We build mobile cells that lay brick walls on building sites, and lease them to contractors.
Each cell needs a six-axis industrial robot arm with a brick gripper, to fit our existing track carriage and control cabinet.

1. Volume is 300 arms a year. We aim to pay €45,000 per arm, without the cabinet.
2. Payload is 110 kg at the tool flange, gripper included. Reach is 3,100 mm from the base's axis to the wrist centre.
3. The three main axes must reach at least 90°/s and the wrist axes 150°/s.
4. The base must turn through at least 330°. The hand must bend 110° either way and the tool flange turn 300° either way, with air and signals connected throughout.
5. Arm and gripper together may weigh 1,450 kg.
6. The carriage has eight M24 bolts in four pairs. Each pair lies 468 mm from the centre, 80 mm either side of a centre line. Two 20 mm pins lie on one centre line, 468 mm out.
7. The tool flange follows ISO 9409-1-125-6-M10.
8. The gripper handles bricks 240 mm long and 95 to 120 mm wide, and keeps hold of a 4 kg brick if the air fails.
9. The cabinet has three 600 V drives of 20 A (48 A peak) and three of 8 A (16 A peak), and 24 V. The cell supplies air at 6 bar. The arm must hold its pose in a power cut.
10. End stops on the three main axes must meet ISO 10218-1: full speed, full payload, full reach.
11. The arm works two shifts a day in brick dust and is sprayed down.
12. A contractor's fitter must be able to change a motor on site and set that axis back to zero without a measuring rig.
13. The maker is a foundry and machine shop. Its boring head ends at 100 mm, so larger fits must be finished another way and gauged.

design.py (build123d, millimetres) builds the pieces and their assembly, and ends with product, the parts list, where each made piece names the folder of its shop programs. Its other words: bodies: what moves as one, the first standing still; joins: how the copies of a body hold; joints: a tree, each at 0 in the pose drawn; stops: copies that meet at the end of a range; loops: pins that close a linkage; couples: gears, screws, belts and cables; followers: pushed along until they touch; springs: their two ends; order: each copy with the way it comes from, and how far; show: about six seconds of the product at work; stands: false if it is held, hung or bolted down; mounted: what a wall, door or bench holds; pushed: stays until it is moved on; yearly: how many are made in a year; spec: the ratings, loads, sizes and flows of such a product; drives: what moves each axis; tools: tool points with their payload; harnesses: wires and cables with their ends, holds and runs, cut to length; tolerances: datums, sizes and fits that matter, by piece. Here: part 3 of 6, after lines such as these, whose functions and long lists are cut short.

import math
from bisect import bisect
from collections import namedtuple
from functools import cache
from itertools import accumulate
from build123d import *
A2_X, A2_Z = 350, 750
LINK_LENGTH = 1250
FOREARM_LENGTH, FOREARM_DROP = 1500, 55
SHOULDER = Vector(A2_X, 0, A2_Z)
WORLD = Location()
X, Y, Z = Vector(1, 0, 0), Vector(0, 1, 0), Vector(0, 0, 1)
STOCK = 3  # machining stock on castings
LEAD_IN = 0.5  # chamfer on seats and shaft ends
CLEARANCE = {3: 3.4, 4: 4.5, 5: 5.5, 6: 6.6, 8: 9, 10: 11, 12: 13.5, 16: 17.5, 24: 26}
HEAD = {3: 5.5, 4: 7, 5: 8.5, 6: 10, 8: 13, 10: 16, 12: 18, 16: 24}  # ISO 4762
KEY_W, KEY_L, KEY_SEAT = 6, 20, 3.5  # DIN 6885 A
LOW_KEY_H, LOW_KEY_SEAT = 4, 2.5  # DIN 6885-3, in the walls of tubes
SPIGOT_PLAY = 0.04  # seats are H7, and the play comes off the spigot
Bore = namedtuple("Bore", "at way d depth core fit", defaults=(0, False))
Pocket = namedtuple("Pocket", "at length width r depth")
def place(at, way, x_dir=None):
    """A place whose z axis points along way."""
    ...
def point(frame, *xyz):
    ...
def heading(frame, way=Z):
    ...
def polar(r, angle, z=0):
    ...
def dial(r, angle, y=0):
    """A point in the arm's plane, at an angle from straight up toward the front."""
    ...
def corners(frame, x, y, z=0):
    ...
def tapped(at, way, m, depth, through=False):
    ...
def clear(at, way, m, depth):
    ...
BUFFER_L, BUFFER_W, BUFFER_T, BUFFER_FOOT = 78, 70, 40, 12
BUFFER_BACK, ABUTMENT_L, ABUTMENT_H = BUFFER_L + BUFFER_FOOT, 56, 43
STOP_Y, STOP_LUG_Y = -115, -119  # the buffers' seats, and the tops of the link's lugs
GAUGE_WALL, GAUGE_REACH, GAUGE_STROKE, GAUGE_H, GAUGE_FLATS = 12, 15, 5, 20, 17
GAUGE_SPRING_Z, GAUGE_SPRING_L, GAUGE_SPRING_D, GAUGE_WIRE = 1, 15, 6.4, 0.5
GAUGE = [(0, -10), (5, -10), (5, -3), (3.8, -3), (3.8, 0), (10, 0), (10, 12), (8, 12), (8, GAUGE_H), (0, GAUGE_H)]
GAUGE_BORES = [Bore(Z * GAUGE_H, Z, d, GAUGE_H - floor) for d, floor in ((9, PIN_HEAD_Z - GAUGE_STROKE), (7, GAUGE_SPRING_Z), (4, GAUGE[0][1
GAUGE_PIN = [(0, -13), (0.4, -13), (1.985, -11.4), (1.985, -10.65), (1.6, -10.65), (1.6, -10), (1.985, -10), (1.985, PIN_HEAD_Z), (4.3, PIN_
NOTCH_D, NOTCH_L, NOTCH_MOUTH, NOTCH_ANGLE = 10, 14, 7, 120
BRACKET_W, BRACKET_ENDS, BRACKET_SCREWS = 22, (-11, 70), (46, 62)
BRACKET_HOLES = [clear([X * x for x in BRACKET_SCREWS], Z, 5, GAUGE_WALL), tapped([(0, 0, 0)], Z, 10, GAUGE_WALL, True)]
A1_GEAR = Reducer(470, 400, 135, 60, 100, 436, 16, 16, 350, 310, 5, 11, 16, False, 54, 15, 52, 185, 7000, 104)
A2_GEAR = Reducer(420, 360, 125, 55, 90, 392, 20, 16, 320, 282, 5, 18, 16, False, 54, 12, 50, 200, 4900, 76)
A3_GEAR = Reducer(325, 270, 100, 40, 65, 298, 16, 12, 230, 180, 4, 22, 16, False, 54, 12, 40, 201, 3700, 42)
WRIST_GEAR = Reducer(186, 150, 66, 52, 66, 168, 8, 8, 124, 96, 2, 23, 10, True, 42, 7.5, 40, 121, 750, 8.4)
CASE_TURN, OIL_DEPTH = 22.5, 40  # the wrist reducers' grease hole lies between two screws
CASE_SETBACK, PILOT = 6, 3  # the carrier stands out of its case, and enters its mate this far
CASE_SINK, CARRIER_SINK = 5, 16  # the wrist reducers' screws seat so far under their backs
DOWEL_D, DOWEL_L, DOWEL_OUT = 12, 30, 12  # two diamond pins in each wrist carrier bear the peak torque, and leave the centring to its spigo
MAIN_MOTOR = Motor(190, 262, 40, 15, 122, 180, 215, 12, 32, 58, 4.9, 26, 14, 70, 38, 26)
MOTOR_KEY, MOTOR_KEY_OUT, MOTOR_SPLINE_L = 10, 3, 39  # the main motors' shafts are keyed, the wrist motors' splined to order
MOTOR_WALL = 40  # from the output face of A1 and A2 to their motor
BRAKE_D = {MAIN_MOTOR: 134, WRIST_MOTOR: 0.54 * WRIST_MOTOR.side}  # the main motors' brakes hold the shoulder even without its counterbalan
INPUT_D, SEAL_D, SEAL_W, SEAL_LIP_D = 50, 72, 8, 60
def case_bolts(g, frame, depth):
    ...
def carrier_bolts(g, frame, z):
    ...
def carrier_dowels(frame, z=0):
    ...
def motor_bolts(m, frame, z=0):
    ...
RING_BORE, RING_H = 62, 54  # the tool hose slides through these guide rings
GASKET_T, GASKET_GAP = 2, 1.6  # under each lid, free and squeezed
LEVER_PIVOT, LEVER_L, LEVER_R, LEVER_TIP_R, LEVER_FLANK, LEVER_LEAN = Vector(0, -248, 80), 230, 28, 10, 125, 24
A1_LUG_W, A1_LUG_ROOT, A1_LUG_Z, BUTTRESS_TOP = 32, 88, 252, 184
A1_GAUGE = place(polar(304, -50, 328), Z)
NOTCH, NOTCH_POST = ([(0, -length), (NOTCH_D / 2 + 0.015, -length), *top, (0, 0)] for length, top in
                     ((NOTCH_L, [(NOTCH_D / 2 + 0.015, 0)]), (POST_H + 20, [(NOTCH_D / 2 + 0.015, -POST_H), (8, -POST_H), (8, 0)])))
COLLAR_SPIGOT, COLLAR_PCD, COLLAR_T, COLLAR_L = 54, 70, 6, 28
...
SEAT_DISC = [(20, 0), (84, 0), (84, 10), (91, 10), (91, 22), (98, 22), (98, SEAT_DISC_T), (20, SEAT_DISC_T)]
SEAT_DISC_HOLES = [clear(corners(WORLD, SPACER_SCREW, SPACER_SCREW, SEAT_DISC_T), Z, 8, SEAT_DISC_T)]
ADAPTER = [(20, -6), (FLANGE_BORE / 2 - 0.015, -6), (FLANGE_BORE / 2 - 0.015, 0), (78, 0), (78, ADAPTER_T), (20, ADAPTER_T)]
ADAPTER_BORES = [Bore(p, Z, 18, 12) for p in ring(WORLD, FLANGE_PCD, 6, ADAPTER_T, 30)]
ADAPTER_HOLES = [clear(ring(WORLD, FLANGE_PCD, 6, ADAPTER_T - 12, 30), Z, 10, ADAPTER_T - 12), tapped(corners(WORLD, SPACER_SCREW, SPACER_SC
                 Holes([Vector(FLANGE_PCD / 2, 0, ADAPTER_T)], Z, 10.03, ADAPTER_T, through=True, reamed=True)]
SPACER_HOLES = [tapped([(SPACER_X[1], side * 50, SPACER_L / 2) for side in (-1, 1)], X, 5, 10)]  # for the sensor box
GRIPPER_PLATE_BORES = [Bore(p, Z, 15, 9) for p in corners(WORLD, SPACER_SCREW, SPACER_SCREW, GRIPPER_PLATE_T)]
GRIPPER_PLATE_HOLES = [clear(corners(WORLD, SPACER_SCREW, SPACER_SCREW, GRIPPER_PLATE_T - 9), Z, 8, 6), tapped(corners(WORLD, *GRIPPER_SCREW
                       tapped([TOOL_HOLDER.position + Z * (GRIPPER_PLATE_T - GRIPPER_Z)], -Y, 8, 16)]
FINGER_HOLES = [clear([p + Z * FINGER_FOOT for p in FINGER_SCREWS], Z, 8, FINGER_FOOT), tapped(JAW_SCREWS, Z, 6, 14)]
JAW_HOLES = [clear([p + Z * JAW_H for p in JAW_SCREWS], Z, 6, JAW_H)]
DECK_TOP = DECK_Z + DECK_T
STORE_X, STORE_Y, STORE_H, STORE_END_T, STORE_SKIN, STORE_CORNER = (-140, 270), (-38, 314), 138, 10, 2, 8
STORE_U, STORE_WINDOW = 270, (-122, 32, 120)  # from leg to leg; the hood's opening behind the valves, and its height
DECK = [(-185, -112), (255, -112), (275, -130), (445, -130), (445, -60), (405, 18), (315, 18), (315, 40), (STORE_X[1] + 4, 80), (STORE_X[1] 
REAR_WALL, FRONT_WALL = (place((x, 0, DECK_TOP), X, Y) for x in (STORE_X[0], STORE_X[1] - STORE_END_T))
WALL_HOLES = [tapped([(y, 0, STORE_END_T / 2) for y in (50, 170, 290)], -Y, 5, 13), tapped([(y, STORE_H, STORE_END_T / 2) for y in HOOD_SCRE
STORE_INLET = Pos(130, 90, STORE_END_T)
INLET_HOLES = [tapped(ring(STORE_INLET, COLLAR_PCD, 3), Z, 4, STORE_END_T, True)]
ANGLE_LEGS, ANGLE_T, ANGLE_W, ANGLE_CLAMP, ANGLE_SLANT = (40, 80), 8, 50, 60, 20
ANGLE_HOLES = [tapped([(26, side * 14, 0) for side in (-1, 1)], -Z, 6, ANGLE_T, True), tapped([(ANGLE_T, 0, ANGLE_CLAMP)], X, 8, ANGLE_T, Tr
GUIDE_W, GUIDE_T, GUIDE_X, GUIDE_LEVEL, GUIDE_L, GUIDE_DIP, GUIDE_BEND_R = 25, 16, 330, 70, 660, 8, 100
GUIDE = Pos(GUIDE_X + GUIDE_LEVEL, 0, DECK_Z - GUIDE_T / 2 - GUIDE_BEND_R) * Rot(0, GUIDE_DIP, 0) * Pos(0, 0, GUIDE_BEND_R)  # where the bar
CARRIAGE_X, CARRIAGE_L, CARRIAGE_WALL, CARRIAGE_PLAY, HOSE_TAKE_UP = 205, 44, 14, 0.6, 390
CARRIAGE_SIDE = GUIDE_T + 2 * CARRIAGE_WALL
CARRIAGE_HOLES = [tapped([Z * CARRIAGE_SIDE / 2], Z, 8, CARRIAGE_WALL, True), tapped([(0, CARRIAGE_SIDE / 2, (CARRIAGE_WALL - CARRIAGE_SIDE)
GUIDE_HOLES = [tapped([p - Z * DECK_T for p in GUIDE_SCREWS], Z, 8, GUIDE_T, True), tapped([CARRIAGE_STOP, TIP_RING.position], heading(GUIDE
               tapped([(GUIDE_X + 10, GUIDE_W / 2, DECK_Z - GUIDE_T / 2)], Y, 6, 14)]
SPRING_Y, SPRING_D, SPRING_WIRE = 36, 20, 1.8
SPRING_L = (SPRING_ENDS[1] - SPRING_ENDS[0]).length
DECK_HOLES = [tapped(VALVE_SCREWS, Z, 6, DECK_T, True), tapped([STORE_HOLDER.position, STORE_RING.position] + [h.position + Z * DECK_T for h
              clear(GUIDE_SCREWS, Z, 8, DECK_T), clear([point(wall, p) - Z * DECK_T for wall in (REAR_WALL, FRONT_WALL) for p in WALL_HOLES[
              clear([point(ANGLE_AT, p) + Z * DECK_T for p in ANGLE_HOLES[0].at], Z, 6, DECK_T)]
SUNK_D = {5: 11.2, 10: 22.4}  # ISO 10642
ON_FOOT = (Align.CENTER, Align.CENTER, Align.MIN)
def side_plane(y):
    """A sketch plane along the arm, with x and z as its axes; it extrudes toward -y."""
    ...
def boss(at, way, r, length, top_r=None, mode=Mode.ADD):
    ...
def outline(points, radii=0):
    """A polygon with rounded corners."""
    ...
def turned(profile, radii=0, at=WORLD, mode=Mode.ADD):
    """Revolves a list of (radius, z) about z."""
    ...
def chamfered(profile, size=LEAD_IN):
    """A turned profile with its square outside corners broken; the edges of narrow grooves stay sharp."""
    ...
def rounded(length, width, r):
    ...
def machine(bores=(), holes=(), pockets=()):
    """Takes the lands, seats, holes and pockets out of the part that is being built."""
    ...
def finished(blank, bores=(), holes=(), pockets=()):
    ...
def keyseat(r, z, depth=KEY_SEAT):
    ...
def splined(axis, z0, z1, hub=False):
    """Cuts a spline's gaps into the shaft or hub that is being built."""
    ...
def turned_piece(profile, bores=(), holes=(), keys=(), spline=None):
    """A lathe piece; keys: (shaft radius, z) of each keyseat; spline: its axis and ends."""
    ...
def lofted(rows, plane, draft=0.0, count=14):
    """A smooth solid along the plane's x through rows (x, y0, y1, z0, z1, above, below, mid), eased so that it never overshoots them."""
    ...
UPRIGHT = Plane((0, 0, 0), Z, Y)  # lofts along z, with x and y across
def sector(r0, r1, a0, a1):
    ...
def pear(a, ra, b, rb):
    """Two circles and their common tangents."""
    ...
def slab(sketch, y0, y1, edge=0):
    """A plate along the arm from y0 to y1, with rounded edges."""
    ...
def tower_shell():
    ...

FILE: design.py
@cache
def column_casting():
    seat, wall = A2_FACE + MOTOR_WALL, A2_FACE + MOTOR_WALL - 4
    with BuildPart() as column:
        # floor plate, tower and the ribs on the near side
        extrude(Pos(0, 0, PLATE_Z) * pear((0, 0), PLATE_R, LOBE_AT, LOBE_R), PLATE_TOP - PLATE_Z, dir=Z)
        add(tower_shell())
        for x in RIBS_X:
            extrude(Plane.YZ.offset(x) * outline([(-math.sqrt(215**2 - x**2), 330), (-math.sqrt(215**2 - x**2), 412), (-math.sqrt(280**2 - x**2), 412), (-math.sqrt(395**2 - x**2), 342), (-math.sqrt(395**2 - x**2), 330)], [0, 0, 60, 0, 0]), RIB_T / 2, both=True)
        # outer lug of the counterbalance on its cradle, and the inner boss
        add(slab(outline(CRADLE, [0, 0, 50, 8, 8, 60]), LUG_Y - 10, -90, 4))
        add(slab(outline(LUG, LUG_RADII), LUG_Y, LUG_Y - LUG_T, 6))
        boss(TRUNNION + Y * (LUG_Y - LUG_T + 1), -Y, 43, 6, 40)
        boss(TRUNNION + Y * (LUG_Y - 1), Y, 40, 3)
        boss(TRUNNION + Y * (CHEEK_Y - 2), Y, 48, 55)
        for x, z in FORK_BOSSES:
            boss((x, LUG_Y - LUG_T + 1, z), -Y, 22, 6, 18)
        for spot in FORK_LEDGES:
            extrude(side_plane(LUG_Y - LUG_T + 1) * Pos(*spot) * rounded(50, 18, 9), 6, dir=-Y, taper=20)
        # dome over the A1 reducer
        turned([(0, PLATE_Z), (HUB[5][0] + 4, PLATE_Z), (HUB[4][0] + 4, HUB[4][1] + 4), (0, HUB[4][1] + 4)], mode=Mode.SUBTRACT)
        turned(HUB, [0, 0, 0, 8, 8, 0, 0, 12, 12, 8, 6, 0])
        for p in motor_bolts(MAIN_MOTOR, A1_MOTOR, -STOCK):
            boss(p, -Z, 15, 2 * STOCK, 15.5)
        boss(A1_MOTOR.position - Z, -Z, 98, STOCK, 100)
        # lug of the trailing stop, whose flanks slope like the thrown lever
        loft([Pos(0, BUFFER_T / 2 - LEVER_PIVOT.Y, z) * rounded(width, BUFFER_T + 6, 12) for width, z in ((A1_LUG_W, A1_LUG_Z), (A1_LUG_ROOT, PLATE_Z + 1))], ruled=True)
        # seats of the two gauges
        boss(A1_GAUGE.position, Z, 17, PLATE_TOP - A1_GAUGE.position.Z, 19, Mode.SUBTRACT)
        boss(A2_GAUGE.position, -Y, 20, GAUGE_WALL)
        # shoulder drum: the reducer nests in its near side, the motor in its far side
        drum = place(SHOULDER, Y)
        turned([(0, CHEEK_Y - 1), (DRUM_R, CHEEK_Y - 1), (DRUM_R, 60), (DRUM_R - 10, DRUM_END), (0, DRUM_END)], [0, 8, 600, 6, 0], drum)
        for at, (a, way) in zip(A2_BUFFERS, A2_STRUCK):  # horns with the buffers' abutments
            top, end = A2_STOP_R + BUFFER_W / 2, BUFFER_BACK + ABUTMENT_L + 4
            horn = [SHOULDER + dial(out, a) + dial(along, a + 90 * way) for out, along in ((205, 20), (top, BUFFER_L - 12), (top, end), (205, end + 10), (120, end + 40))]
            add(slab(outline([(p.X, p.Z) for p in horn], [0, 10, 6, 60, 0]), STOP_Y, STOP_Y + HORN_T, 3))
            extrude(at * Pos(BUFFER_BACK + ABUTMENT_L / 2, 0, 0) * rounded(ABUTMENT_L, BUFFER_W, 4), ABUTMENT_H, dir=-Y)
        # a lifting eye, level with the upper horn: upside down, the casting stands on both
        add(slab(Pos(A2_X, A2_Z) * outline([(-70, 190), (70, 190), (40, top), (-40, top)], [0, 0, 12, 12]), DRUM_END - 50, DRUM_END - 26))
        boss(SHOULDER + (0, DRUM_END, top - 36), -Y, 16, 60, mode=Mode.SUBTRACT)
        turned([(0, wall), (DRUM_R - DRUM_WALL, wall), (DRUM_R - DRUM_WALL, 60), (DRUM_R - DRUM_WALL - 13, DRUM_END + 40), (0, DRUM_END + 40)], [0, 8, 600, 0, 0], drum, Mode.SUBTRACT)
        boss(SHOULDER + Y * wall, Y, 162, seat + STOCK - wall, 158)
        boss(SHOULDER + Y * (A2_FACE - 6), -Y, A2_GEAR.d / 2 + 6, 60, mode=Mode.SUBTRACT)
        boss(SHOULDER + Y * A2_STEP, -Y, A2_GEAR.flange_d / 2 + 3, 20, mode=Mode.SUBTRACT)
        # window from the drum into the tower, over the A1 bolts
        with BuildSketch(Plane.XY.offset(560)):
            with Locations((130, 62)):
                RectangleRounded(100, 154, 25)
        extrude(amount=420, mode=Mode.SUBTRACT)
        for m in (A1_MOTOR, A2_MOTOR):
            boss(point(m, 0, 0, -STOCK), heading(m), 87, 7 + STOCK, mode=Mode.SUBTRACT)
            boss(m.position, heading(m), 28, 60, mode=Mode.SUBTRACT)
        extrude(Pos(0, 0, PLATE_Z - 1) * sector(SLOT_R, PLATE_R + 10, *SLOT_ANGLES), PLATE_TOP - PLATE_Z + 2, dir=Z, mode=Mode.SUBTRACT)
    return column.part


FORK_HOLES_AT = [tapped([(x, LUG_Y - LUG_T - 5, z) for x, z in FORK_BOSSES], -Y, 16, LUG_T + 5, True)]


@cache
def make_column():
    return finished(column_casting(), COLUMN_BORES + MOTOR_FEET + COLUMN_GLANDS, COLUMN_DRAINS + COLUMN_HOLES + FORK_HOLES_AT)


@cache
def make_slot_cover():
    with BuildPart() as cover:
        with BuildSketch():
            add(sector(*SLOT_COVER_R, SLOT_ANGLES[0] - 9, SLOT_ANGLES[1] + 5))
            add(sector(SLOT_GAP_R - SLOT_GAP / 2, SLOT_GAP_R + SLOT_GAP / 2, SLOT_ANGLES[0] - 10, SLOT_GAP_END), mode=Mode.SUBTRACT)
            with Locations(polar(SLOT_GAP_R, SLOT_GAP_END)):
                Circle(SLOT_GAP / 2, mode=Mode.SUBTRACT)
            with Locations(*[(p.X, p.Y) for p in SLOT_SCREWS]):
                Circle(CLEARANCE[6] / 2, mode=Mode.SUBTRACT)
        extrude(amount=SLOT_COVER_T, dir=Z)
    return cover.part


# ================================================================ mastering gauges
@cache
def make_gauge_cartridge():
    with BuildPart() as cartridge:
        add(turned_piece(GAUGE, GAUGE_BORES))
        with Locations((0, 0, 5)), GridLocations(0, GAUGE_FLATS + 10, 1, 2):  # spanner flats
            Box(30, 10, GAUGE_H, align=ON_FOOT, mode=Mode.SUBTRACT)
    return cartridge.part


@cache
def make_gauge_pin():
    return turned_piece(GAUGE_PIN)


def make_gauge_spring():
    return make_ring(GAUGE_SPRING_D - 2 * GAUGE_WIRE, GAUGE_SPRING_D, 0, GAUGE_SPRING_L)


def notched(profile):
    with BuildPart() as stud:
        turned(chamfered(profile))
        turned([(0, 0), (NOTCH_MOUTH / 2, 0), (0, -NOTCH_MOUTH / 2 / math.tan(math.radians(NOTCH_ANGLE / 2)))], mode=Mode.SUBTRACT)
    return stud.part


@cache
def make_gauge_notch():
    return notched(NOTCH)


@cache
def make_gauge_post():
    return notched(NOTCH_POST)


@cache
def make_gauge_bracket():
    with BuildPart() as bracket:
        with Locations((sum(BRACKET_ENDS) / 2, 0, -GAUGE_WALL)):
            Box(BRACKET_ENDS[1] - BRACKET_ENDS[0], BRACKET_W, GAUGE_WALL, align=ON_FOOT)
        with Locations(*BRACKET_HOLES[0].at):
            CounterSinkHole(CLEARANCE[5] / 2, SUNK_D[5] / 2, counter_sink_angle=90)
        machine(holes=BRACKET_HOLES[1:])
    return bracket.part


# ================================================================ link arm
def link_rows(wall=0):
    rows = [(z, x0 + wall, x1 - wall, y0 + wall, y1 - wall, *LINK_FULLNESS, LINK_MID - wall) for z, x0, x1, y0, y1 in LINK_ROWS]
    if wall:
        return rows[:-1]
    z, x0, x1, y0, y1, *rest = rows.pop()
    # the head closes as a barrel round A3 and thins toward its tip
    return rows + [(LINK_LENGTH + HEAD_R * math.sin(a), x0 * math.cos(a), x1 * math.cos(a), y0 + 40 * math.sin(a), y1 - 3 * math.sin(a), *rest) for a in map(math.radians, range(0, 85, 12))]


@cache
def link_outside():
    with BuildPart() as link:
        add(lofted(link_rows(), UPRIGHT, draft=2.5, count=44))
        # shoulder hub
        turned([(0, HUB_Y), (HUB_R, HUB_Y), (HUB_R + 1, LINK_MID), (HUB_R - 0.5, LINK_FACE + STOCK), (0, LINK_FACE + STOCK)], [0, 10, 0, 0, 0], place((0, 0, 0), Y))
        # stop lugs of A2 and A3, the first on a lobe of the hub, and the tab of the A3 gauge
        lobe = [dial(r, A2_STOP_ANGLE + side * a) for side in (-1, 1) for r, a in ((HUB_R - 15, 30), (A2_STOP_R + BUFFER_W / 2 + 5, A2_LUG_HALF + 2))[::-side]]
        add(slab(outline([(p.X, p.Z) for p in lobe], [0, 8, 8, 0]), LINK_MID, LINK_FACE + STOCK))
        for axis, r, a, half in STOP_LUGS:
            lug = [axis + dial(r + out, a + side * half) for side in (-1, 1) for out in (7 - BUFFER_W / 2, BUFFER_W / 2)[::-side]]
            add(slab(outline([(p.X, p.Z) for p in lug], 4), LINK_FACE - 12, STOP_LUG_Y + STOCK))
        tab, root = A3_GAUGE.position, ELBOW + dial(WELL_R, A3_ABUTMENT_ANGLE)
        add(slab(pear((root.X, root.Z), 34, (tab.X, tab.Z), 15), tab.Y, tab.Y + GAUGE_WALL))
        # ear for the lock screw of A3
        root = ELBOW + dial(WELL_R, A3_ABUTMENT_ANGLE + A3_LOCK_FOLD)
        add(slab(pear((root.X, root.Z), 45, (LOCK_EAR.X, LOCK_EAR.Z), 24), LOCK_EAR.Y, LOCK_EAR.Y + LOCK_EAR_T))
        # ear for the counterbalance's rod
        with BuildSketch(mode=Mode.PRIVATE) as ear:
            with BuildLine():
                nose = CenterArc((CRANK.X, CRANK.Z), EAR_R, 152, 150)
                Spline(nose @ 0, *EAR_EDGE, tangents=(-(nose % 0), polar(1, 79)))
                Polyline(EAR_EDGE[-1], (-50, EAR_EDGE[-1][1]), nose @ 1 + (nose % 1) * 150, nose @ 1)
            make_face()
        add(slab(ear.sketch, *EAR_Y, 8))
        boss(ELBOW + Y * LINK_MID, Y, 132, LINK_FACE + 6 - LINK_MID, 126)
        boss(SUPPLY_HOLDERS[0].position + Y * 20, -Y, 36, 20 + STOCK, 26)
        boss(SUPPLY_HOLDERS[1].position, -heading(SUPPLY_HOLDERS[1]), 26, 58, 34)
        boss((0, LINK_FACE + STOCK, 0), -Y, A2_GEAR.d / 2 - 2.5, 45, A2_GEAR.d / 2 - 4, Mode.SUBTRACT)
        turned([(0, -8), (68, -8), (58, 24), (0, 24)], [0, 0, 8, 0], Pos(ELBOW) * A3_AT, Mode.SUBTRACT)
    return link.part


@cache
def link_room():
    """The cable way through the link, its two mouths and the slot for the rod's eye."""
    with BuildPart() as room:
        add(lofted(link_rows(LINK_WALL), UPRIGHT, count=16))
        boss((0, HUB_Y, 0), Y, HUB_R + 12, 80, mode=Mode.SUBTRACT)
        boss(ELBOW + Y * (WELL_Y - STOCK), Y, A3_STOP_R + BUFFER_W / 2, 60, mode=Mode.SUBTRACT)
        boss(Vector(SCOOP_AT) + Y * HUB_Y, -Y, SCOOP_R - 8, 150, SCOOP_R + 4)
        boss(ELBOW + Y * (WELL_Y - STOCK), -Y, WELL_R, 150, WELL_R + 14)
        add(slab(outline(EYE_SLOT), BALANCER_Y - EYE_GAP / 2, BALANCER_Y + EYE_GAP / 2))
        boss(HUB_STRAP.position - Y * STOCK, Y, 26, 14, 30, Mode.SUBTRACT)
        boss(WELL_HOLDER.position, -heading(WELL_HOLDER), 24, 75, 27, Mode.SUBTRACT)
        boss(SUPPLY_HOLDERS[0].position + Y * 6, Y, 24, 28, 14, Mode.SUBTRACT)
        boss(LINK_LOCK - Y * 10, -Y, 20, 33, 18, Mode.SUBTRACT)
    return room.part


@cache
def make_link_arm():
    return finished(link_outside() - link_room(), LINK_BORES, [*LINK_HOLES, LINK_PLUGS, ELBOW_PLUGS])


@cache
def make_clamp_strap():
    with BuildPart() as strap:
        with Locations((sum(STRAP_ENDS) / 2, 0, 0)):
            Box(STRAP_ENDS[1] - STRAP_ENDS[0], STRAP_W, STRAP_T, align=ON_FOOT)
        machine(holes=STRAP_HOLES)
    return strap.part

# ================================================================ counterbalance
def can_section():
    with BuildSketch() as profile:
        Circle(CAN_R)
        with PolarLocations(CAN_R, 4, 45):
            RectangleRounded(8, 26, 2)
        Circle(CAN_R - CAN_WALL, mode=Mode.SUBTRACT)
        with PolarLocations(CAN_PCD / 2 + 2, 4, 45):
            RectangleRounded(17, 13, 4)
    return profile.sketch


@cache
def make_balancer_drum():
    with BuildPart() as drum:
        extrude(Pos(0, 0, CAN_FROM) * can_section(), CAN_TO - CAN_FROM)
        machine(holes=CAN_HOLES)
    return drum.part


def cap_outside():
    with BuildPart() as cap:
        turned(CAP, [0, 0, 8, 14, 0])
    return cap.part


@cache
def cap_casting(front):
    with BuildPart() as cap:
        add(cap_outside())
        turned(CAP_ROOM, [0, 0, 6, 10, 0], mode=Mode.SUBTRACT)
        if front:
            turned([(0, CAP_BOSS_Z - STOCK), (64, CAP_BOSS_Z - STOCK), (68, CAP_H - 8), (80, CAP_H - 8), (80, CAP_H - 4), (0, CAP_H - 4)], [0, 0, 5, 0, 0, 0])
    return cap.part


@cache
def make_front_cap():
    return finished(cap_casting(True), FRONT_CAP_BORES, FRONT_CAP_HOLES)


@cache
def make_rear_cap():
    return finished(cap_casting(False), REAR_CAP_BORES, REAR_CAP_HOLES)


@cache
def make_trunnion_block():
    with BuildPart() as block:
        with Locations((0, 0, BLOCK_TOP - BLOCK / 2)):
            Box(BLOCK, BLOCK, BLOCK)
        machine(BLOCK_BORES, BLOCK_HOLES)
    return block.part


@cache
def make_cylinder_head():
    with BuildPart() as head:
        Box(MANIFOLD_L, BLOCK, MANIFOLD_T, align=ON_FOOT)
        machine(MANIFOLD_BORES, MANIFOLD_HOLES)
    return head.part


@cache
def make_cylinder_barrel():
    return turned_piece(BARREL)


@cache
def make_piston():
    return turned_piece(PISTON, holes=PISTON_HOLES)


@cache
def make_piston_rod():
    return turned_piece(PISTON_ROD)


def eye_outline():
    with BuildSketch() as eye:
        Circle(EYE_R)
        Rectangle(48, EYE_SHANK, align=(Align.CENTER, Align.MAX))
        fillet(eye.vertices().filter_by(lambda v: -EYE_R < v.Y < -1), 12)
    return eye.sketch


@cache
def make_rod_eye():
    return finished(slab(eye_outline(), -EYE_T / 2, EYE_T / 2), EYE_BORES, EYE_HOLES)


@cache
def make_trunnion_pin():
    return turned_piece(TRUNNION_PIN)


@cache
def make_trunnion_sleeve():
    return turned_piece(TRUNNION_SLEEVE)


@cache
def make_crank_pin():
    return turned_piece(CRANK_PIN)


# ================================================================ forearm
def arm_rows(wall=0):
    return [(x, z0 + wall, z1 - wall, wall - half, half - wall, n, n, 0) for x, z0, z1, half, n in ARM_ROWS]


def case_outline(inset=0):
    with BuildSketch() as case:
        RectangleRounded(CASE_H - 2 * inset, CASE_W - 2 * inset, CASE_CORNER)
    return case.sketch


@cache
def arm_outside():
    with BuildPart() as arm:
        add(lofted(arm_rows(), Plane.XZ, draft=1.5))
        extrude(SHAFTS * Pos(0, 0, CASE_X - STOCK) * case_outline(), 40)
        turned([(0, SEAM_X - 60), (SEAM_R - 12, SEAM_X - 60), (SEAM_R, SEAM_X - 32), (SEAM_R, SEAM_X + STOCK), (0, SEAM_X + STOCK)], [0, 0, 20, 0, 0], SHAFTS)
        # barrel of the A3 reducer, and the motor's boss opposite
        turned([(0, A3_SEAT - STOCK), (BARREL_R, A3_SEAT - STOCK), (BARREL_R, 25), (0, 25)], [0, 0, 20, 0], place((0, 0, 0), Y, dial(1, 200)))
        boss(Y * 40, Y, 136, A3_MOTOR_Y + STOCK - 40, 128)
        # one wedge is the abutment of both A3 buffers
        for along, wide, y0, y1 in ((BUFFER_L - 8, BUFFER_W / 2 + 4, STOP_Y, -10), (BUFFER_BACK, BUFFER_W / 2, STOP_Y - ABUTMENT_H, STOP_Y)):
            inner = A3_STOP_R - wide - 30 * (y0 == STOP_Y)
            wedge = [dial(r, a) + dial(along, a + 90 * way) for a, way in A3_STRUCK for r in (inner, A3_STOP_R + wide)[::way]]
            add(slab(outline([(p.X, p.Z) for p in wedge], 4), y0, y1))
        for h in HATCHES:
            extrude(h * Pos(0, 0, STOCK) * rounded(HATCH_L + 4, HATCH_W + 4, 9), 30, dir=-Y)
        for x in DECK_POSTS:
            with Locations((x, 0, 80)):
                Cone(34 if x > 0 else 27, 24, DECK_Z + STOCK - 80, rotation=(0, 0, 60), align=ON_FOOT)
        boss(Y * (A3_SEAT - STOCK), -Y, BARREL_R + 1, 20, mode=Mode.SUBTRACT)
        boss(Y * (A3_SEAT - STOCK), Y, A3_GEAR.d / 2 - 2.5, A3_FLOOR - A3_SEAT + STOCK, A3_GEAR.d / 2 - 4, Mode.SUBTRACT)
    return arm.part


@cache
def arm_room():
    """Belt case, shaft room and their openings."""
    with BuildPart() as room:
        add(lofted(arm_rows(ARM_WALL), Plane.XZ, count=9))
        split(bisect_by=Plane.YZ.offset(BULKHEAD_X + 22))
        split(bisect_by=Plane.YZ.offset(WEB_X - 19), keep=Keep.BOTTOM)
        extrude(SHAFTS * Pos(0, 0, CASE_X - 20) * case_outline(26), BULKHEAD_X - CASE_X + 22)
        boss(point(SHAFTS, 0, 0, BULKHEAD_X - STOCK), X, 44, 10, mode=Mode.SUBTRACT)
        boss(point(SHAFTS, 0, 0, BULKHEAD_X - 10), X, 36, 50)
        boss(point(SHAFTS, 0, 0, SEAM_X - 60), X, 36, 60)
        boss(point(SHAFTS, 0, 0, WEB_X + STOCK), X, 88, 40)
        for h in HATCHES:
            extrude(h * Pos(0, 0, STOCK) * rounded(*HATCH_WINDOW, 10), 40, dir=-Y)
        boss(Y * (A3_FLOOR + 12), -Y, BARREL_R - 3, 60, mode=Mode.SUBTRACT)
        boss(Y * (A3_MOTOR_Y - 36), Y, 124, 40, mode=Mode.SUBTRACT)
        boss(Y * 40, Y, 87, A3_MOTOR_Y - 20)
        boss(Y * -30, -Y, 28, 40)
    return room.part


@cache
def make_forearm_housing():
    with BuildPart() as arm:
        add(arm_outside() - arm_room(), clean=False)
        split(bisect_by=Plane.YZ.offset(CASE_X))
        machine(ARM_BORES, ARM_HOLES, HATCH_LANDS)
    return arm.part


@cache
def make_motor_plate():
    with BuildPart() as plate:
        extrude(SHAFTS * Pos(0, 0, REAR_X) * case_outline(), MOTOR_PLATE_T)
        machine(MOTOR_PLATE_BORES, MOTOR_PLATE_HOLES, SLIDE_POCKETS + MOTOR_SLOTS)
    return plate.part


@cache
def make_motor_slide():
    with BuildPart() as slide:
        extrude(rounded(MOTOR_SLIDE_L, MOTOR_SLIDE_W, 12), MOTOR_SLIDE_T)
        Hole(PULLEY_WAY / 2)
        machine(holes=MOTOR_SLIDE_HOLES)
    return slide.part


def hatch_blank(thickness):
    with BuildPart() as hatch:
        extrude(rounded(HATCH_L, HATCH_W, 7), thickness)
        with Locations(*HATCH_SCREWS):
            Hole(CLEARANCE[5] / 2)
    return hatch.part


@cache
def make_belt_hatch():
    return hatch_blank(HATCH_T)


@cache
def make_hatch_gasket():
    return finished(hatch_blank(GASKET_T), pockets=[Pocket(Pos(0, 0, GASKET_T), *HATCH_WINDOW, 10, GASKET_T)])


REAR_SPIGOT_R, FRONT_SPIGOT_R = ((d - SPIGOT_PLAY) / 2 for d in (SEAM_SPIGOT, ROOT_BORE))
EXTENSION_ENDS = ([(EXTENSION_BORE, -5), (REAR_SPIGOT_R - LEAD_IN, -5), (REAR_SPIGOT_R, -4.5), (REAR_SPIGOT_R, 0), (SEAM_R - 1, 0), (SEAM_R, 1), (SEAM_R, SEAM_T)],
                  [(ROOT_R, EXTENSION_L - 1), (ROOT_R - 1, EXTENSION_L), (FRONT_SPIGOT_R, EXTENSION_L), (FRONT_SPIGOT_R, EXTENSION_L + 4.5), (FRONT_SPIGOT_R - LEAD_IN, EXTENSION_L + 5), (EXTENSION_BORE, EXTENSION_L + 5)])


@cache
def make_forearm_extension():
    rear, front = EXTENSION_ENDS
    with BuildPart() as extension:
        turned(rear + EXTENSION_SKIN + front, [0] * len(rear) + EXTENSION_BLENDS + [0] * len(front))
        machine(holes=EXTENSION_HOLES)
    return extension.part


def tube_steps(axis):
    """The ground stretches as (size, from, to). A tube's bearings are warmed, and slid along these to its shoulders."""
    (d, bore, start, end), (rear, front) = TUBES[axis], TUBE_SHOULDERS[axis]
    return [(d - TUBE_STEP, start, rear), (d - TUBE_STEP, front, end)] if bore else [(d - BAR_PLAY, start, end)]


def tube_key(axis):
    return (TUBES[axis][0] - 1) / 2, PULLEY_X[axis] + PULLEY_W / 2


def tube_splines(axis):
    _, bore, start, end = TUBES[axis]
    return [(end - spline_length(axis), end)] if bore else [(start, start + COUPLING_GRIP), (end - COUPLING_GRIP, end)]


def tube_profile(axis):
    d, bore, start, end = TUBES[axis]
    if bore:
        return [(bore / 2, start), (d / 2, start), (d / 2, end), (bore / 2 + SPLINE_LEAD, end), (bore / 2, end - SPLINE_LEAD)]
    return [(0, start), *spline_blank(axis, start, COUPLING_GRIP), *spline_blank(axis, end, -COUPLING_GRIP)[::-1], (0, end)]


def drive_tube(axis):
    """A4 and A5 are honed tubes with a keyseat behind and a splined bore in front; A6 is a bar, splined at both ends."""
    d, bore, *_ = TUBES[axis]
    with BuildPart() as tube:
        turned(tube_profile(axis))
        for size, a, b in tube_steps(axis):
            turned(sleeve(size, d + 1, a, b), mode=Mode.SUBTRACT)
        for ends in tube_splines(axis):
            splined(axis, *ends, hub=bool(bore))
        if bore:
            keyseat(*tube_key(axis), LOW_KEY_SEAT)
    return tube.part


@cache
def make_a4_tube():
    return drive_tube("A4")


@cache
def make_a5_tube():
    return drive_tube("A5")


@cache
def make_a6_tube():
    return drive_tube("A6")


COUPLING_BORE = SPLINES["A6"].teeth - 1
COUPLING = [(COUPLING_BORE / 2 + SPLINE_LEAD, 0), (COUPLING_D / 2, 0), (COUPLING_D / 2, COUPLING_L), (COUPLING_BORE / 2 + SPLINE_LEAD, COUPLING_L), (COUPLING_BORE / 2, COUPLING_L - SPLINE_LEAD), (COUPLING_BORE / 2, SPLINE_LEAD)]


@cache
def make_spline_coupling():
    return turned_piece(COUPLING, spline=("A6", 0, COUPLING_L, True))


# ================================================================ wrist
@cache
def make_wrist_root():
    return finished(turned_piece(ROOT), holes=ROOT_HOLES, pockets=[ROOT_LAND])


def cheek_outline(inset=0):
    return pear((0, 0), CHEEK_R - inset, (CROSS_X["A5"], 0), CHEEK_TAIL_R - inset)


@cache
def fork_casting():
    half, tail = FORK_HALF + STOCK, CROSS_X["A5"]
    with BuildPart() as fork:
        add(lofted([(x, -w, w, -h, h, n, n, 0) for x, w, h, n in FORK_ROWS], Plane.XY))
        turned([(0, FORK_X - STOCK), (NECK_R, FORK_X - STOCK), (NECK_R, FORK_ROWS[0][0] - 1), (NECK_R - 8, FORK_ROWS[0][0] + 6), (0, FORK_ROWS[0][0] + 6)], at=place((0, 0, 0), X))
        add(slab(cheek_outline(), -half, half))
        # gap for the swing housing
        with BuildSketch(Plane.XZ):
            with Locations((tail + 30, 0)):
                Rectangle(400, 300, align=(Align.MIN, Align.CENTER))
            with Locations((tail, 0)):
                Circle(CROTCH_R, mode=Mode.SUBTRACT)
        extrude(amount=FORK_GAP, both=True, mode=Mode.SUBTRACT)
        # boss of the A4 notch, and tab of the A5 gauge
        boss((A4_NOTCH.position.X, NECK_R - 4, 0), Y, 13, half - NECK_R + 4, 10)
        add(slab(pear((0, CHEEK_R - 14), 22, (0, A5_GAUGE.position.Z), 12), A5_GAUGE.position.Y - GAUGE_WALL, A5_GAUGE.position.Y))
        # gear chamber and cored bores
        with BuildSketch(Plane.XZ):
            with Locations((-235, 0)):
                RectangleRounded(116, 116, 30)
        extrude(amount=46, both=True, mode=Mode.SUBTRACT)
        boss(X * tail, -X, 30, 140, mode=Mode.SUBTRACT)
        for c in CROSS.values():
            boss(c.position, heading(c), 30, half, mode=Mode.SUBTRACT)
        boss((0, 0, 0), Y, 72, half, mode=Mode.SUBTRACT)
        boss((0, 0, 0), -Y, 58, half, mode=Mode.SUBTRACT)
    return fork.part


@cache
def make_wrist_fork():
    with BuildPart() as fork:
        add(fork_casting(), clean=False)
        Box(1000, 2 * FORK_HALF, 400, mode=Mode.INTERSECT)
        machine(FORK_BORES, FORK_HOLES + NECK_HOLES)
    return fork.part


@cache
def belt_cover_outside():
    with BuildPart() as cover:
        extrude(Pos(0, 0, -STOCK) * cheek_outline(0.5), BELT_COVER_H + STOCK, dir=Z, taper=9)
        fillet(cover.edges().group_by(Axis.Z)[-1], 18)
    return cover.part


@cache
def belt_cover_casting():
    with BuildPart() as cover:
        add(belt_cover_outside())
        with BuildPart(mode=Mode.SUBTRACT) as room:
            extrude(Pos(0, 0, -STOCK) * cheek_outline(BELT_COVER_RIM), BELT_COVER_H + STOCK - 5, dir=Z, taper=3)
            fillet(room.edges().group_by(Axis.Z)[-1], 8)
    return cover.part


@cache
def make_belt_cover():
    with BuildPart() as cover:
        add(belt_cover_casting())
        split(bisect_by=Plane.XY)
        machine(BELT_COVER_BORES, BELT_COVER_HOLES)
    return cover.part


@cache
def swing_casting():
    seat = A5_AT.position.Y + 6
    with BuildPart() as swing:
        turned([(0, SWING_Y - STOCK), (SWING_R, SWING_Y - STOCK), (SWING_R, SWING_RIM.at.Y), (0, SWING_RIM.at.Y)], [0, 10, 0, 0], place((0, 0, 0), Y))
        boss((0, 0, 0), X, NOSE_R, NOSE_X + STOCK)
        extrude(A6_GAUGE * Pos(sum(BRACKET_SCREWS) / 2, 0, STOCK - GAUGE_WALL) * rounded(34, BRACKET_W + 4, 4), 16, dir=-Y)  # pad of the A6 gauge
        boss(Y * seat, Y, WRIST_GEAR.d / 2 + 2.5, 40, mode=Mode.SUBTRACT)
        # gear chamber and cored bores
        with Locations((6, -6, 0)):
            Box(80, 80, 52, mode=Mode.SUBTRACT)
        boss(Y * -46, Y, 35, 50, mode=Mode.SUBTRACT)
        boss((0, 0, 0), X, 33.5, 46, mode=Mode.SUBTRACT)
        boss((0, 0, 0), -Y, 30, 90, mode=Mode.SUBTRACT)
        boss((0, 0, 0), X, 30, NOSE_X, mode=Mode.SUBTRACT)
        boss(X * (FORK_HALF + STOCK), X, 57, 90, mode=Mode.SUBTRACT)
    return swing.part


@cache
def make_swing_housing():
    return finished(swing_casting(), [SWING_RIM, *SWING_BORES], SWING_HOLES, [NOSE_LAND])


@cache
def make_bearing_cartridge():
    return turned_piece(CARTRIDGE, holes=CARTRIDGE_HOLES)


@cache
def make_swing_journal():
    return turned_piece(JOURNAL, JOURNAL_BORES, JOURNAL_HOLES)


@cache
def make_pinion_sleeve():
    return turned_piece(PINION_SLEEVE, holes=SLEEVE_HOLES)


BEVEL_SHAFT_KEYS = [(10, GEAR_KEY_Z), (10, PULLEY_KEY_Z)]
A5_PINION_KEYS, A5_PINION_SPLINE = [(15, GEAR_KEY_Z)], ("A5", A5_TAIL - spline_length("A5"), A5_TAIL)
A6_PINION_KEYS, A6_PINION_SPLINE = [(10, GEAR_KEY_Z)], ("A6", A6_TAIL, A6_TAIL + spline_length("A6"))


@cache
def make_bevel_shaft():
    return turned_piece(BEVEL_SHAFT, keys=BEVEL_SHAFT_KEYS)


@cache
def make_a5_pinion_shaft():
    return turned_piece(A5_PINION_SHAFT, keys=A5_PINION_KEYS, spline=A5_PINION_SPLINE)


@cache
def make_a6_pinion_shaft():
    return turned_piece(A6_PINION_SHAFT, keys=A6_PINION_KEYS, spline=A6_PINION_SPLINE)


@cache
def make_tool_flange():
    return turned_piece(TOOL_FLANGE, FLANGE_BORES, FLANGE_HOLES)


# ================================================================ gripper
@cache
def make_gripper_adapter():
    return turned_piece(ADAPTER, ADAPTER_BORES, ADAPTER_HOLES)


@cache
def make_seat_disc():
    return turned_piece(SEAT_DISC, holes=SEAT_DISC_HOLES)


def spacer_section():
    with BuildSketch() as profile:
        (back, front), half = SPACER_X, SPACER_W / 2
        add(outline([(front, -half), (front, half), (back + 22, half), (back, half - 22), (back, 22 - half), (back + 22, -half)], 5))
        Circle(26, mode=Mode.SUBTRACT)
        with Locations((back + 27, 0)):
            RectangleRounded(32, 80, 12, mode=Mode.SUBTRACT)
        with GridLocations(0, SPACER_W, 1, 2):
            RectangleRounded(34, 50, 6, mode=Mode.SUBTRACT)
        with Locations(*corners(WORLD, SPACER_SCREW, SPACER_SCREW)):
            Circle(CLEARANCE[8] / 2, mode=Mode.SUBTRACT)
    return profile.sketch


@cache
def make_gripper_spacer():
    with BuildPart() as spacer:
        extrude(spacer_section(), SPACER_L)
        machine(holes=SPACER_HOLES)
    return spacer.part


def gripper_outline():
    end, far = GRIPPER_L / 2, TOOL_HOLDER.position.Y
    return outline([(end, 65), (-end, 65), (-end, far + 16), (16 - end, far), (end - 16, far), (end, far + 16)], 8)

@cache
def make_gripper_plate():
    with BuildPart() as plate:
        extrude(gripper_outline(), GRIPPER_PLATE_T)
        machine(GRIPPER_PLATE_BORES, GRIPPER_PLATE_HOLES)
    return plate.part


def finger_outline():
    back, heel = JAW_Y + JAW_T, SLIDE_TOP + FINGER_FOOT
    return Plane.YZ * outline([(SLIDE_Y[0] + 4, SLIDE_TOP), (back, SLIDE_TOP), (back, JAW_Z), (JAW_Y, JAW_Z), (JAW_Y, heel), (SLIDE_Y[0] + 4, heel)], [0, 0, 0, 0, 12, 0])


@cache
def make_finger():
    with BuildPart() as finger:
        extrude(finger_outline(), FINGER_W / 2, both=True)
        machine(holes=FINGER_HOLES)
    return finger.part


def jaw_outline():
    end, heel = JAW_L / 2, JAW_Z - 20
    half = [(end - JAW_HORN, JAW_Z), (end - JAW_HORN, heel), (end, heel), (end, JAW_Z + JAW_H)]
    return side_plane(JAW_Y) * outline(half + [(-x, z) for x, z in half[::-1]], [9, 2, 2, 2, 2, 2, 2, 9])


@cache
def make_jaw():
    with BuildPart() as jaw:
        extrude(jaw_outline(), JAW_T, dir=Y)
        machine(holes=JAW_HOLES)
    return jaw.part


@cache
def make_jaw_pad():
    with BuildPart() as pad:
        with BuildSketch():
            RectangleRounded(JAW_L - 6, JAW_H - 2, 3)
        extrude(amount=PAD_T)
    return pad.part


# ================================================================ valve deck, hose store and hose guide
@cache
def make_valve_deck():
    with BuildPart() as deck:
        extrude(Pos(0, 0, DECK_Z) * outline(DECK, 8), DECK_T)
        with Locations(*[(x, 0, DECK_TOP) for x in DECK_POSTS]):
            CounterSinkHole(CLEARANCE[10] / 2, SUNK_D[10] / 2, counter_sink_angle=90)
        machine(holes=DECK_HOLES)
    return deck.part


def angle_section():
    short, long = ANGLE_LEGS
    return Plane.XZ * outline([(0, 0), (short, 0), (short, ANGLE_T), (ANGLE_T, ANGLE_T), (ANGLE_T, long), (0, long)])


@cache
def make_clamp_angle():
    with BuildPart() as angle:
        extrude(angle_section(), ANGLE_W / 2, both=True)
        machine(holes=ANGLE_HOLES)
    return angle.part


@cache
def make_hose_guide():
    start = Vector(GUIDE_X, 0, DECK_Z - GUIDE_T / 2)
    with BuildPart() as guide:
        with BuildLine():
            level = Line(start, start + X * GUIDE_LEVEL)
            TangentArc(level @ 1, GUIDE.position, tangent=X)
            Line(GUIDE.position, point(GUIDE, GUIDE_L, 0, 0))
        with BuildSketch(Plane(start, Y, X)):
            Rectangle(GUIDE_W, GUIDE_T)
        sweep()
        machine(holes=GUIDE_HOLES)
    return guide.part


def store_section(out=0, foot=0):
    (near, far), top = STORE_Y, STORE_H + out
    return outline([(near - out, foot), (far + out, foot), (far + out, top), (near - out, top)], [0, 0, STORE_CORNER + out, STORE_CORNER + out])


@cache
def make_store_rear_wall():
    with BuildPart() as wall:
        extrude(store_section(), STORE_END_T, dir=Z)
        machine(holes=WALL_HOLES)
    return wall.part


@cache
def make_store_front_wall():
    with BuildPart() as wall:
        with BuildSketch():
            add(store_section())
            with Locations((0, RING_H)):
                Circle(RING_BORE / 2 + 2, mode=Mode.SUBTRACT)
            with Locations(STORE_INLET.position - Z * STORE_END_T):
                Circle(COLLAR_SPIGOT / 2, mode=Mode.SUBTRACT)
        extrude(amount=STORE_END_T, dir=Z)
        machine(holes=WALL_HOLES + INLET_HOLES)
    return wall.part


HOOD_GAP = 0.5  # above the deck
HOOD_HOLES = [clear([point(wall, p) + Z * STORE_SKIN for wall in (REAR_WALL, FRONT_WALL) for p in WALL_HOLES[1].at], Z, 5, STORE_SKIN)]


@cache
def make_store_hood():
    start, end, height = STORE_WINDOW
    with BuildPart() as hood:
        with BuildSketch(Plane(REAR_WALL)):
            add(store_section(STORE_SKIN, HOOD_GAP))
            add(store_section(), mode=Mode.SUBTRACT)
        extrude(amount=STORE_X[1] - STORE_X[0], dir=X)
        with BuildSketch(side_plane(0)):
            with Locations(((start + end) / 2, DECK_TOP)):
                RectangleRounded(end - start, 2 * height, STORE_CORNER)
        extrude(amount=-2 * STORE_Y[0], mode=Mode.SUBTRACT)
        machine(holes=HOOD_HOLES)
    return hood.part


@cache
def make_hose_carriage():
    with BuildPart() as carriage:
        Box(CARRIAGE_L, CARRIAGE_SIDE, CARRIAGE_SIDE)
        Box(CARRIAGE_L, GUIDE_W + CARRIAGE_PLAY, GUIDE_T + CARRIAGE_PLAY, mode=Mode.SUBTRACT)
        machine(holes=CARRIAGE_HOLES)
    return carriage.part


def make_return_spring():
    eye = (SPRING_D - SPRING_WIRE) / 2
    with BuildPart() as spring:
        add(make_ring(SPRING_D - 2 * SPRING_WIRE, SPRING_D, eye + 2, SPRING_L - eye - 2))
        with BuildSketch(Plane.XZ):
            with Locations((0, eye), (0, SPRING_L - eye)):
                Circle(eye + SPRING_WIRE / 4)
                Circle(eye - SPRING_WIRE / 2, mode=Mode.SUBTRACT)
            Rectangle(SPRING_D, SPRING_L, align=(Align.CENTER, Align.MIN), mode=Mode.INTERSECT)
        extrude(amount=SPRING_WIRE / 2, both=True)
    return spring.part


# ================================================================ bought: reducers, whose teeth and cycloid contact are left undrawn
# Depths as shares of a reducer's height
FRONT_RACE, REAR_RACE, RACE_W, DISCS, DISC_W, SPURS = 0.2, 0.68, 0.16, (0.38, 0.525), 0.135, (0.87, 0.97)
CRANK_SHARE, CRANK_ANGLES = 0.58, (60, 180, 300)


def throw(g):
    return g.race / 10


def crank_spots(g):
    return [polar(CRANK_SHARE * g.carrier_d / 2, a) for a in CRANK_ANGLES]


def spur_r(g):
    return CRANK_SHARE * g.carrier_d / 2 - g.bore / 2 + 0.7


def sleeve(bore, d, z0, z1):
    return [(bore / 2, z0), (d / 2, z0), (d / 2, z1), (bore / 2, z1)]


@cache
def make_reducer_case(g):
    inside, h = g.carrier_d + 2 * g.race, g.height
    with BuildPart() as case:
        turned(chamfered(sleeve(inside, g.d - 0.04, -h, -CASE_SETBACK)))
        turned(sleeve(inside + 2, g.flange_d, -g.back, -g.front))
        with Locations((0, 0, -(DISCS[1] + DISC_W) * h)), PolarLocations(inside / 2, g.pins, 1):
            Cylinder(g.race / 3, (DISCS[1] + DISC_W - DISCS[0]) * h, align=ON_FOOT)
        if g is A2_GEAR:  # an end plate guides the input gear
            with BuildSketch(Plane.XY.offset(-h)):
                Circle(inside / 2 + 3)
                Circle(g.bore / 2 - 0.9, mode=Mode.SUBTRACT)
                with PolarLocations(0.35 * inside, 6):
                    Circle(40, mode=Mode.SUBTRACT)
            extrude(amount=-4)
        if g is WRIST_GEAR:  # counterbores and grease hole
            machine([Bore(p, -Z, 14, CASE_SINK) for p in case_bolts(g, WORLD, g.back)])
            boss(polar(g.d / 2, 90 - CASE_TURN, -OIL_DEPTH), polar(-1, 90 - CASE_TURN), 1.5, 7, mode=Mode.SUBTRACT)
        machine(holes=[clear(case_bolts(g, WORLD, g.front), Z, g.case_m, g.back - g.front)])
    return case.part


def carrier_thread(g):
    return 2 * g.carrier_m + 4 * (g is A1_GEAR)


@cache
def make_reducer_carrier(g):
    r, h, hole = g.carrier_d / 2 - 0.02, g.height, g.bore / 2
    seat, front, rear = r - g.race / 4, -(DISCS[0] - 0.01) * h, -(REAR_RACE - 0.01) * h
    with BuildPart() as carrier:
        turned([(hole, 0), (r - LEAD_IN, 0), (r, -LEAD_IN), (r, -FRONT_RACE * h), (seat, -FRONT_RACE * h), (seat, front), (hole, front)])
        for a in (0, 120, 240):
            extrude(Pos(0, 0, rear) * sector(0.6 * r, 0.87 * r, a - 24, a + 24), front - rear, dir=Z)
        turned([(hole, rear), (seat, rear), (seat, -(REAR_RACE + RACE_W) * h), (r, -(REAR_RACE + RACE_W) * h), (r, 1 - h), (hole, 1 - h)])
        for p in crank_spots(g):
            boss(p - Z * h, Z, 0.08 * r + 0.01, 0.75 * h, mode=Mode.SUBTRACT)
            boss(p - Z * h, Z, spur_r(g) + 1, (1.01 - SPURS[0]) * h, mode=Mode.SUBTRACT)
        if g.through:
            machine([Bore(p, -Z, 17.5, CARRIER_SINK) for p in carrier_bolts(g, WORLD, -h)], [clear(carrier_bolts(g, WORLD, 0), Z, g.carrier_m, h)])
            machine([Bore(p, Z, DOWEL_D + 0.03, DOWEL_OUT + 1, 0, True) for p in carrier_dowels(WORLD)])
        else:
            machine([Bore(p, Z, g.carrier_m, carrier_thread(g)) for p in carrier_bolts(g, WORLD, 0)])
    return carrier.part


@cache
def make_main_bearing(g):
    inner, outer, w = g.carrier_d / 2 - g.race / 4 + 0.02, g.carrier_d / 2 + g.race, RACE_W * g.height - 0.06
    with BuildPart() as bearing:
        with BuildSketch(Plane.XZ):
            with Locations(((inner + outer) / 2, 0)):
                Rectangle(outer - inner, w)
                Rectangle(0.4 * (outer - inner), w, mode=Mode.SUBTRACT)
                Circle(0.35 * (outer - inner))
        revolve(axis=Axis.Z)
    return bearing.part


@cache
def make_cycloid_disc(g):
    r, e, lobes = g.carrier_d / 2, throw(g), g.pins - 1
    tip = r + g.race * 2 / 3 - e - 0.15
    with BuildPart() as disc:
        with BuildSketch():
            with BuildLine():
                Spline(*[polar(tip - e + e * math.cos(math.pi * k / 2), 90 * k / lobes) for k in range(4 * lobes)], periodic=True)
            make_face()
            Circle(g.bore / 2 + 2.5 + e, mode=Mode.SUBTRACT)
            with Locations(*crank_spots(g)):
                Circle(0.11 * r, mode=Mode.SUBTRACT)
            for a in (0, 120, 240):
                add(sector(0.6 * r - 2 * e, 0.87 * r + 2 * e, a - 27, a + 27), mode=Mode.SUBTRACT)
        extrude(amount=DISC_W * g.height, dir=-Z)
    return disc.part


@cache
def make_crankshaft(g):
    r, h = g.carrier_d / 2, g.height
    with BuildPart() as crank:
        boss(-Z * SPURS[1] * h, Z, 0.08 * r, (SPURS[1] - 0.25) * h)
        boss(-Z * SPURS[1] * h, Z, spur_r(g), (SPURS[1] - SPURS[0]) * h)
        for side, depth in zip((1, -1), DISCS):
            boss((side * throw(g), 0, -depth * h), -Z, 0.11 * r - 0.01, DISC_W * h)
    return crank.part


def keyway(d, w, out, z0, z1, mode=Mode.SUBTRACT):
    with Locations((0, 0, z0)):
        Box(d / 2 + out, w, z1 - z0, align=(Align.MIN, Align.CENTER, Align.MIN), mode=mode)


def feather(d, w, out, z, length):
    """A key that comes fitted in a bought shaft."""
    with BuildSketch(Plane((d / 2 - 2, 0, z), Z, X)) as key:
        SlotOverall(length, w - 0.02)
    extrude(key.sketch, out + 2)


@cache
def make_input_gear(g, axis):
    h, r = g.height, g.bore / 2
    with BuildPart() as gear:
        boss(-Z * (h + 4 * (g is A2_GEAR)), Z, r - 1, 0.7 * h)
        boss(-Z * 0.8 * h, Z, r - 0.04, 0.55 * h)
        boss(-Z * ((REAR_RACE - 0.01) * h - 0.1), Z, r + 2, (REAR_RACE - DISCS[0]) * h - 0.2)
        if axis in ("A1", "A2", "A3"):  # a keyed socket for the motor's shaft
            face, way = (MOTOR_WALL, -1) if axis != "A3" else (LINK_FACE - A3_MOTOR_Y, 1)
            mouth, floor = face + 6 * way, face + (MAIN_MOTOR.shaft_l + 2) * way
            boss(Z * mouth, Z * way, INPUT_D / 2, abs(mouth + h / 2))
            boss(Z * mouth, Z * way, MAIN_MOTOR.shaft_d / 2 + 0.025, abs(floor - mouth), mode=Mode.SUBTRACT)
            keyway(MAIN_MOTOR.shaft_d, MOTOR_KEY, MOTOR_KEY_OUT + 0.3, *sorted((mouth, floor)))
        elif axis == "A4":  # hollow, with a splined spigot for its drive tube
            tip, tail = SPLINES["A4"].teeth / 2 + 1, TUBES["A4"][3] - SPLINES["A4"].engaged - FOREARM_LENGTH - A4_AT.position.X
            neck = tail + spline_length("A4")
            turned([(0, -h), (r - 1, -h), (r - 1, neck), (tip, neck), (tip, tail + SPLINE_LEAD), (tip - SPLINE_LEAD, tail), (0, tail)])
            splined("A4", tail, neck)
            boss((0, 0, 0), -Z, 16, 130, mode=Mode.SUBTRACT)
        elif axis == "A5":  # a keyed stub for its pulley
            boss(-Z * h, -Z, 13, CARTRIDGE_END - A5_AT.position.Y - h)
            boss(-Z * h, -Z, 10.005, 32)
            feather(20, KEY_W, 2.5, A5_AT.position.Y - PULLEY_KEY_Z, KEY_L)
        else:  # a keyed socket for the bevel shaft
            boss(-Z * h, -Z, r - 1, 30)
            boss(-Z * (h + 30), Z, 10.02, 27, mode=Mode.SUBTRACT)
            keyway(20, KEY_W, 2.8, -h - 30, -h - 3)
    return gear.part


@cache
def make_lip_seal(d, outside, w):
    """Its lip is drawn free: the shaft spreads it."""
    wall, lip = min(2, (outside - d) / 8), d / 2 - 0.06 * (outside - d)
    with BuildPart() as seal:
        turned([(d / 2 + wall / 2, 0), (outside / 2, 0), (outside / 2, w), (outside / 2 - wall, w), (outside / 2 - wall, wall), (d / 2 + 1.5 * wall, wall), (d / 2 + wall, 0.8 * w), (d / 2, 0.8 * w), (lip, 0.7 * w), (lip, 0.6 * w), (d / 2, 0.4 * w)])
    return seal.part


def make_output_seal(g):
    return make_lip_seal(g.carrier_d, g.carrier_d + 2 * g.race, 0.08 * g.height)


# ================================================================ bought: servomotors with brake and resolver
def motor_sockets(m):
    """Mouth, way out and plug size of the power and the resolver socket."""
    if m is MAIN_MOTOR:
        return [(Vector(m.side / 2 + 22, 24, 28 - m.length), Y, 40), (Vector(0.33 * m.side + 16, 22, -m.length - m.cap / 2), Y, 21)]
    return [(Vector(m.side / 2 + 14, 20, 30 - m.length), X, 28), (Vector(m.side / 2 + 12, -20, 30 - m.length), X, 21)]


@cache
def make_motor_housing(m):
    body, notch = m.side - 6, m.pcd / 2 / math.sqrt(2) - HEAD[m.m] / 2 - 3
    with BuildPart() as motor:
        with BuildSketch():
            Rectangle(m.side, m.side)
            Circle(m.corner, mode=Mode.INTERSECT)
        extrude(amount=-m.flange)
        # stator between its two end shields, fluted at the corners for the screws
        for width, z0, z1 in ((body, m.flange, 0.2 * m.length), (body - 4, 0.2 * m.length, 0.62 * m.length), (body, 0.62 * m.length, m.length)):
            with BuildSketch(Plane.XY.offset(-z0)):
                Rectangle(width, width)
                with GridLocations(2 * notch + 60, 2 * notch + 60, 2, 2):
                    RectangleRounded(60, 60, HEAD[m.m] / 2 + 2, mode=Mode.SUBTRACT)
            extrude(amount=z0 - z1)
        turned([(0, -m.length), (0.33 * m.side if m is MAIN_MOTOR else 0.39 * m.side, -m.length), (0.33 * m.side, -m.length - m.cap), (0, -m.length - m.cap)], [0, 0, 6, 0])
        turned([(0, 0), (m.spigot / 2 - 0.01, 0), (m.spigot / 2 - 0.01, 4 - LEAD_IN), (m.spigot / 2 - LEAD_IN, 4), (0, 4)])
        for mouth, way, d in motor_sockets(m):
            if way == Y:
                boss(mouth - Y * 22, -X, min(d / 2 - 1, 14), 28)
            boss(mouth, -way, d / 2 + 1.5, 38 if way == Y else 18)
        machine(holes=[clear(motor_bolts(m, WORLD), Z, m.m, m.flange)])
        # rooms of rotor, brake and resolver
        shaft, room = m.shaft_d / 2 + 0.04, 0.27 * m.side
        turned([(0, 5), (shaft, 5), (shaft, -0.14 * m.length), (room, -0.14 * m.length), (room, -0.66 * m.length), (shaft, -0.66 * m.length), (shaft, -0.72 * m.length), (BRAKE_D[m] / 2, -0.72 * m.length),
                (BRAKE_D[m] / 2, -0.96 * m.length), (26, -0.96 * m.length), (26, 4 - m.length - m.cap), (0, 4 - m.length - m.cap)], mode=Mode.SUBTRACT)
    return motor.part


@cache
def make_motor_rotor(m):
    with BuildPart() as rotor:
        turned(chamfered(sleeve(0, m.shaft_d + 0.01, 6 - m.length - m.cap, m.shaft_l)))
        boss(-Z * (0.14 * m.length + 0.1), -Z, 0.27 * m.side - 1, 0.52 * m.length - 0.2)
        if m is MAIN_MOTOR:
            feather(m.shaft_d, MOTOR_KEY, MOTOR_KEY_OUT, m.shaft_l - 25, 40)
        else:
            tip, start = SPLINES["A6"].teeth / 2 + 1, m.shaft_l - MOTOR_SPLINE_L
            turned([(tip, start), (m.shaft_d, start), (m.shaft_d, m.shaft_l), (tip - SPLINE_LEAD, m.shaft_l), (tip, m.shaft_l - SPLINE_LEAD)], mode=Mode.SUBTRACT)
            splined("A6", start, m.shaft_l)
    return rotor.part


@cache
def make_ring(bore, d, z0, z1):
    with BuildPart() as part:
        turned(sleeve(bore, d, z0, z1))
    return part.part


def make_motor_brake(m):
    return make_ring(m.shaft_d + 0.2, BRAKE_D[m], -0.94 * m.length, -0.72 * m.length)


def make_resolver(m):
    return make_ring(m.shaft_d + 0.6, 52, 8 - m.length - m.cap, -m.length)
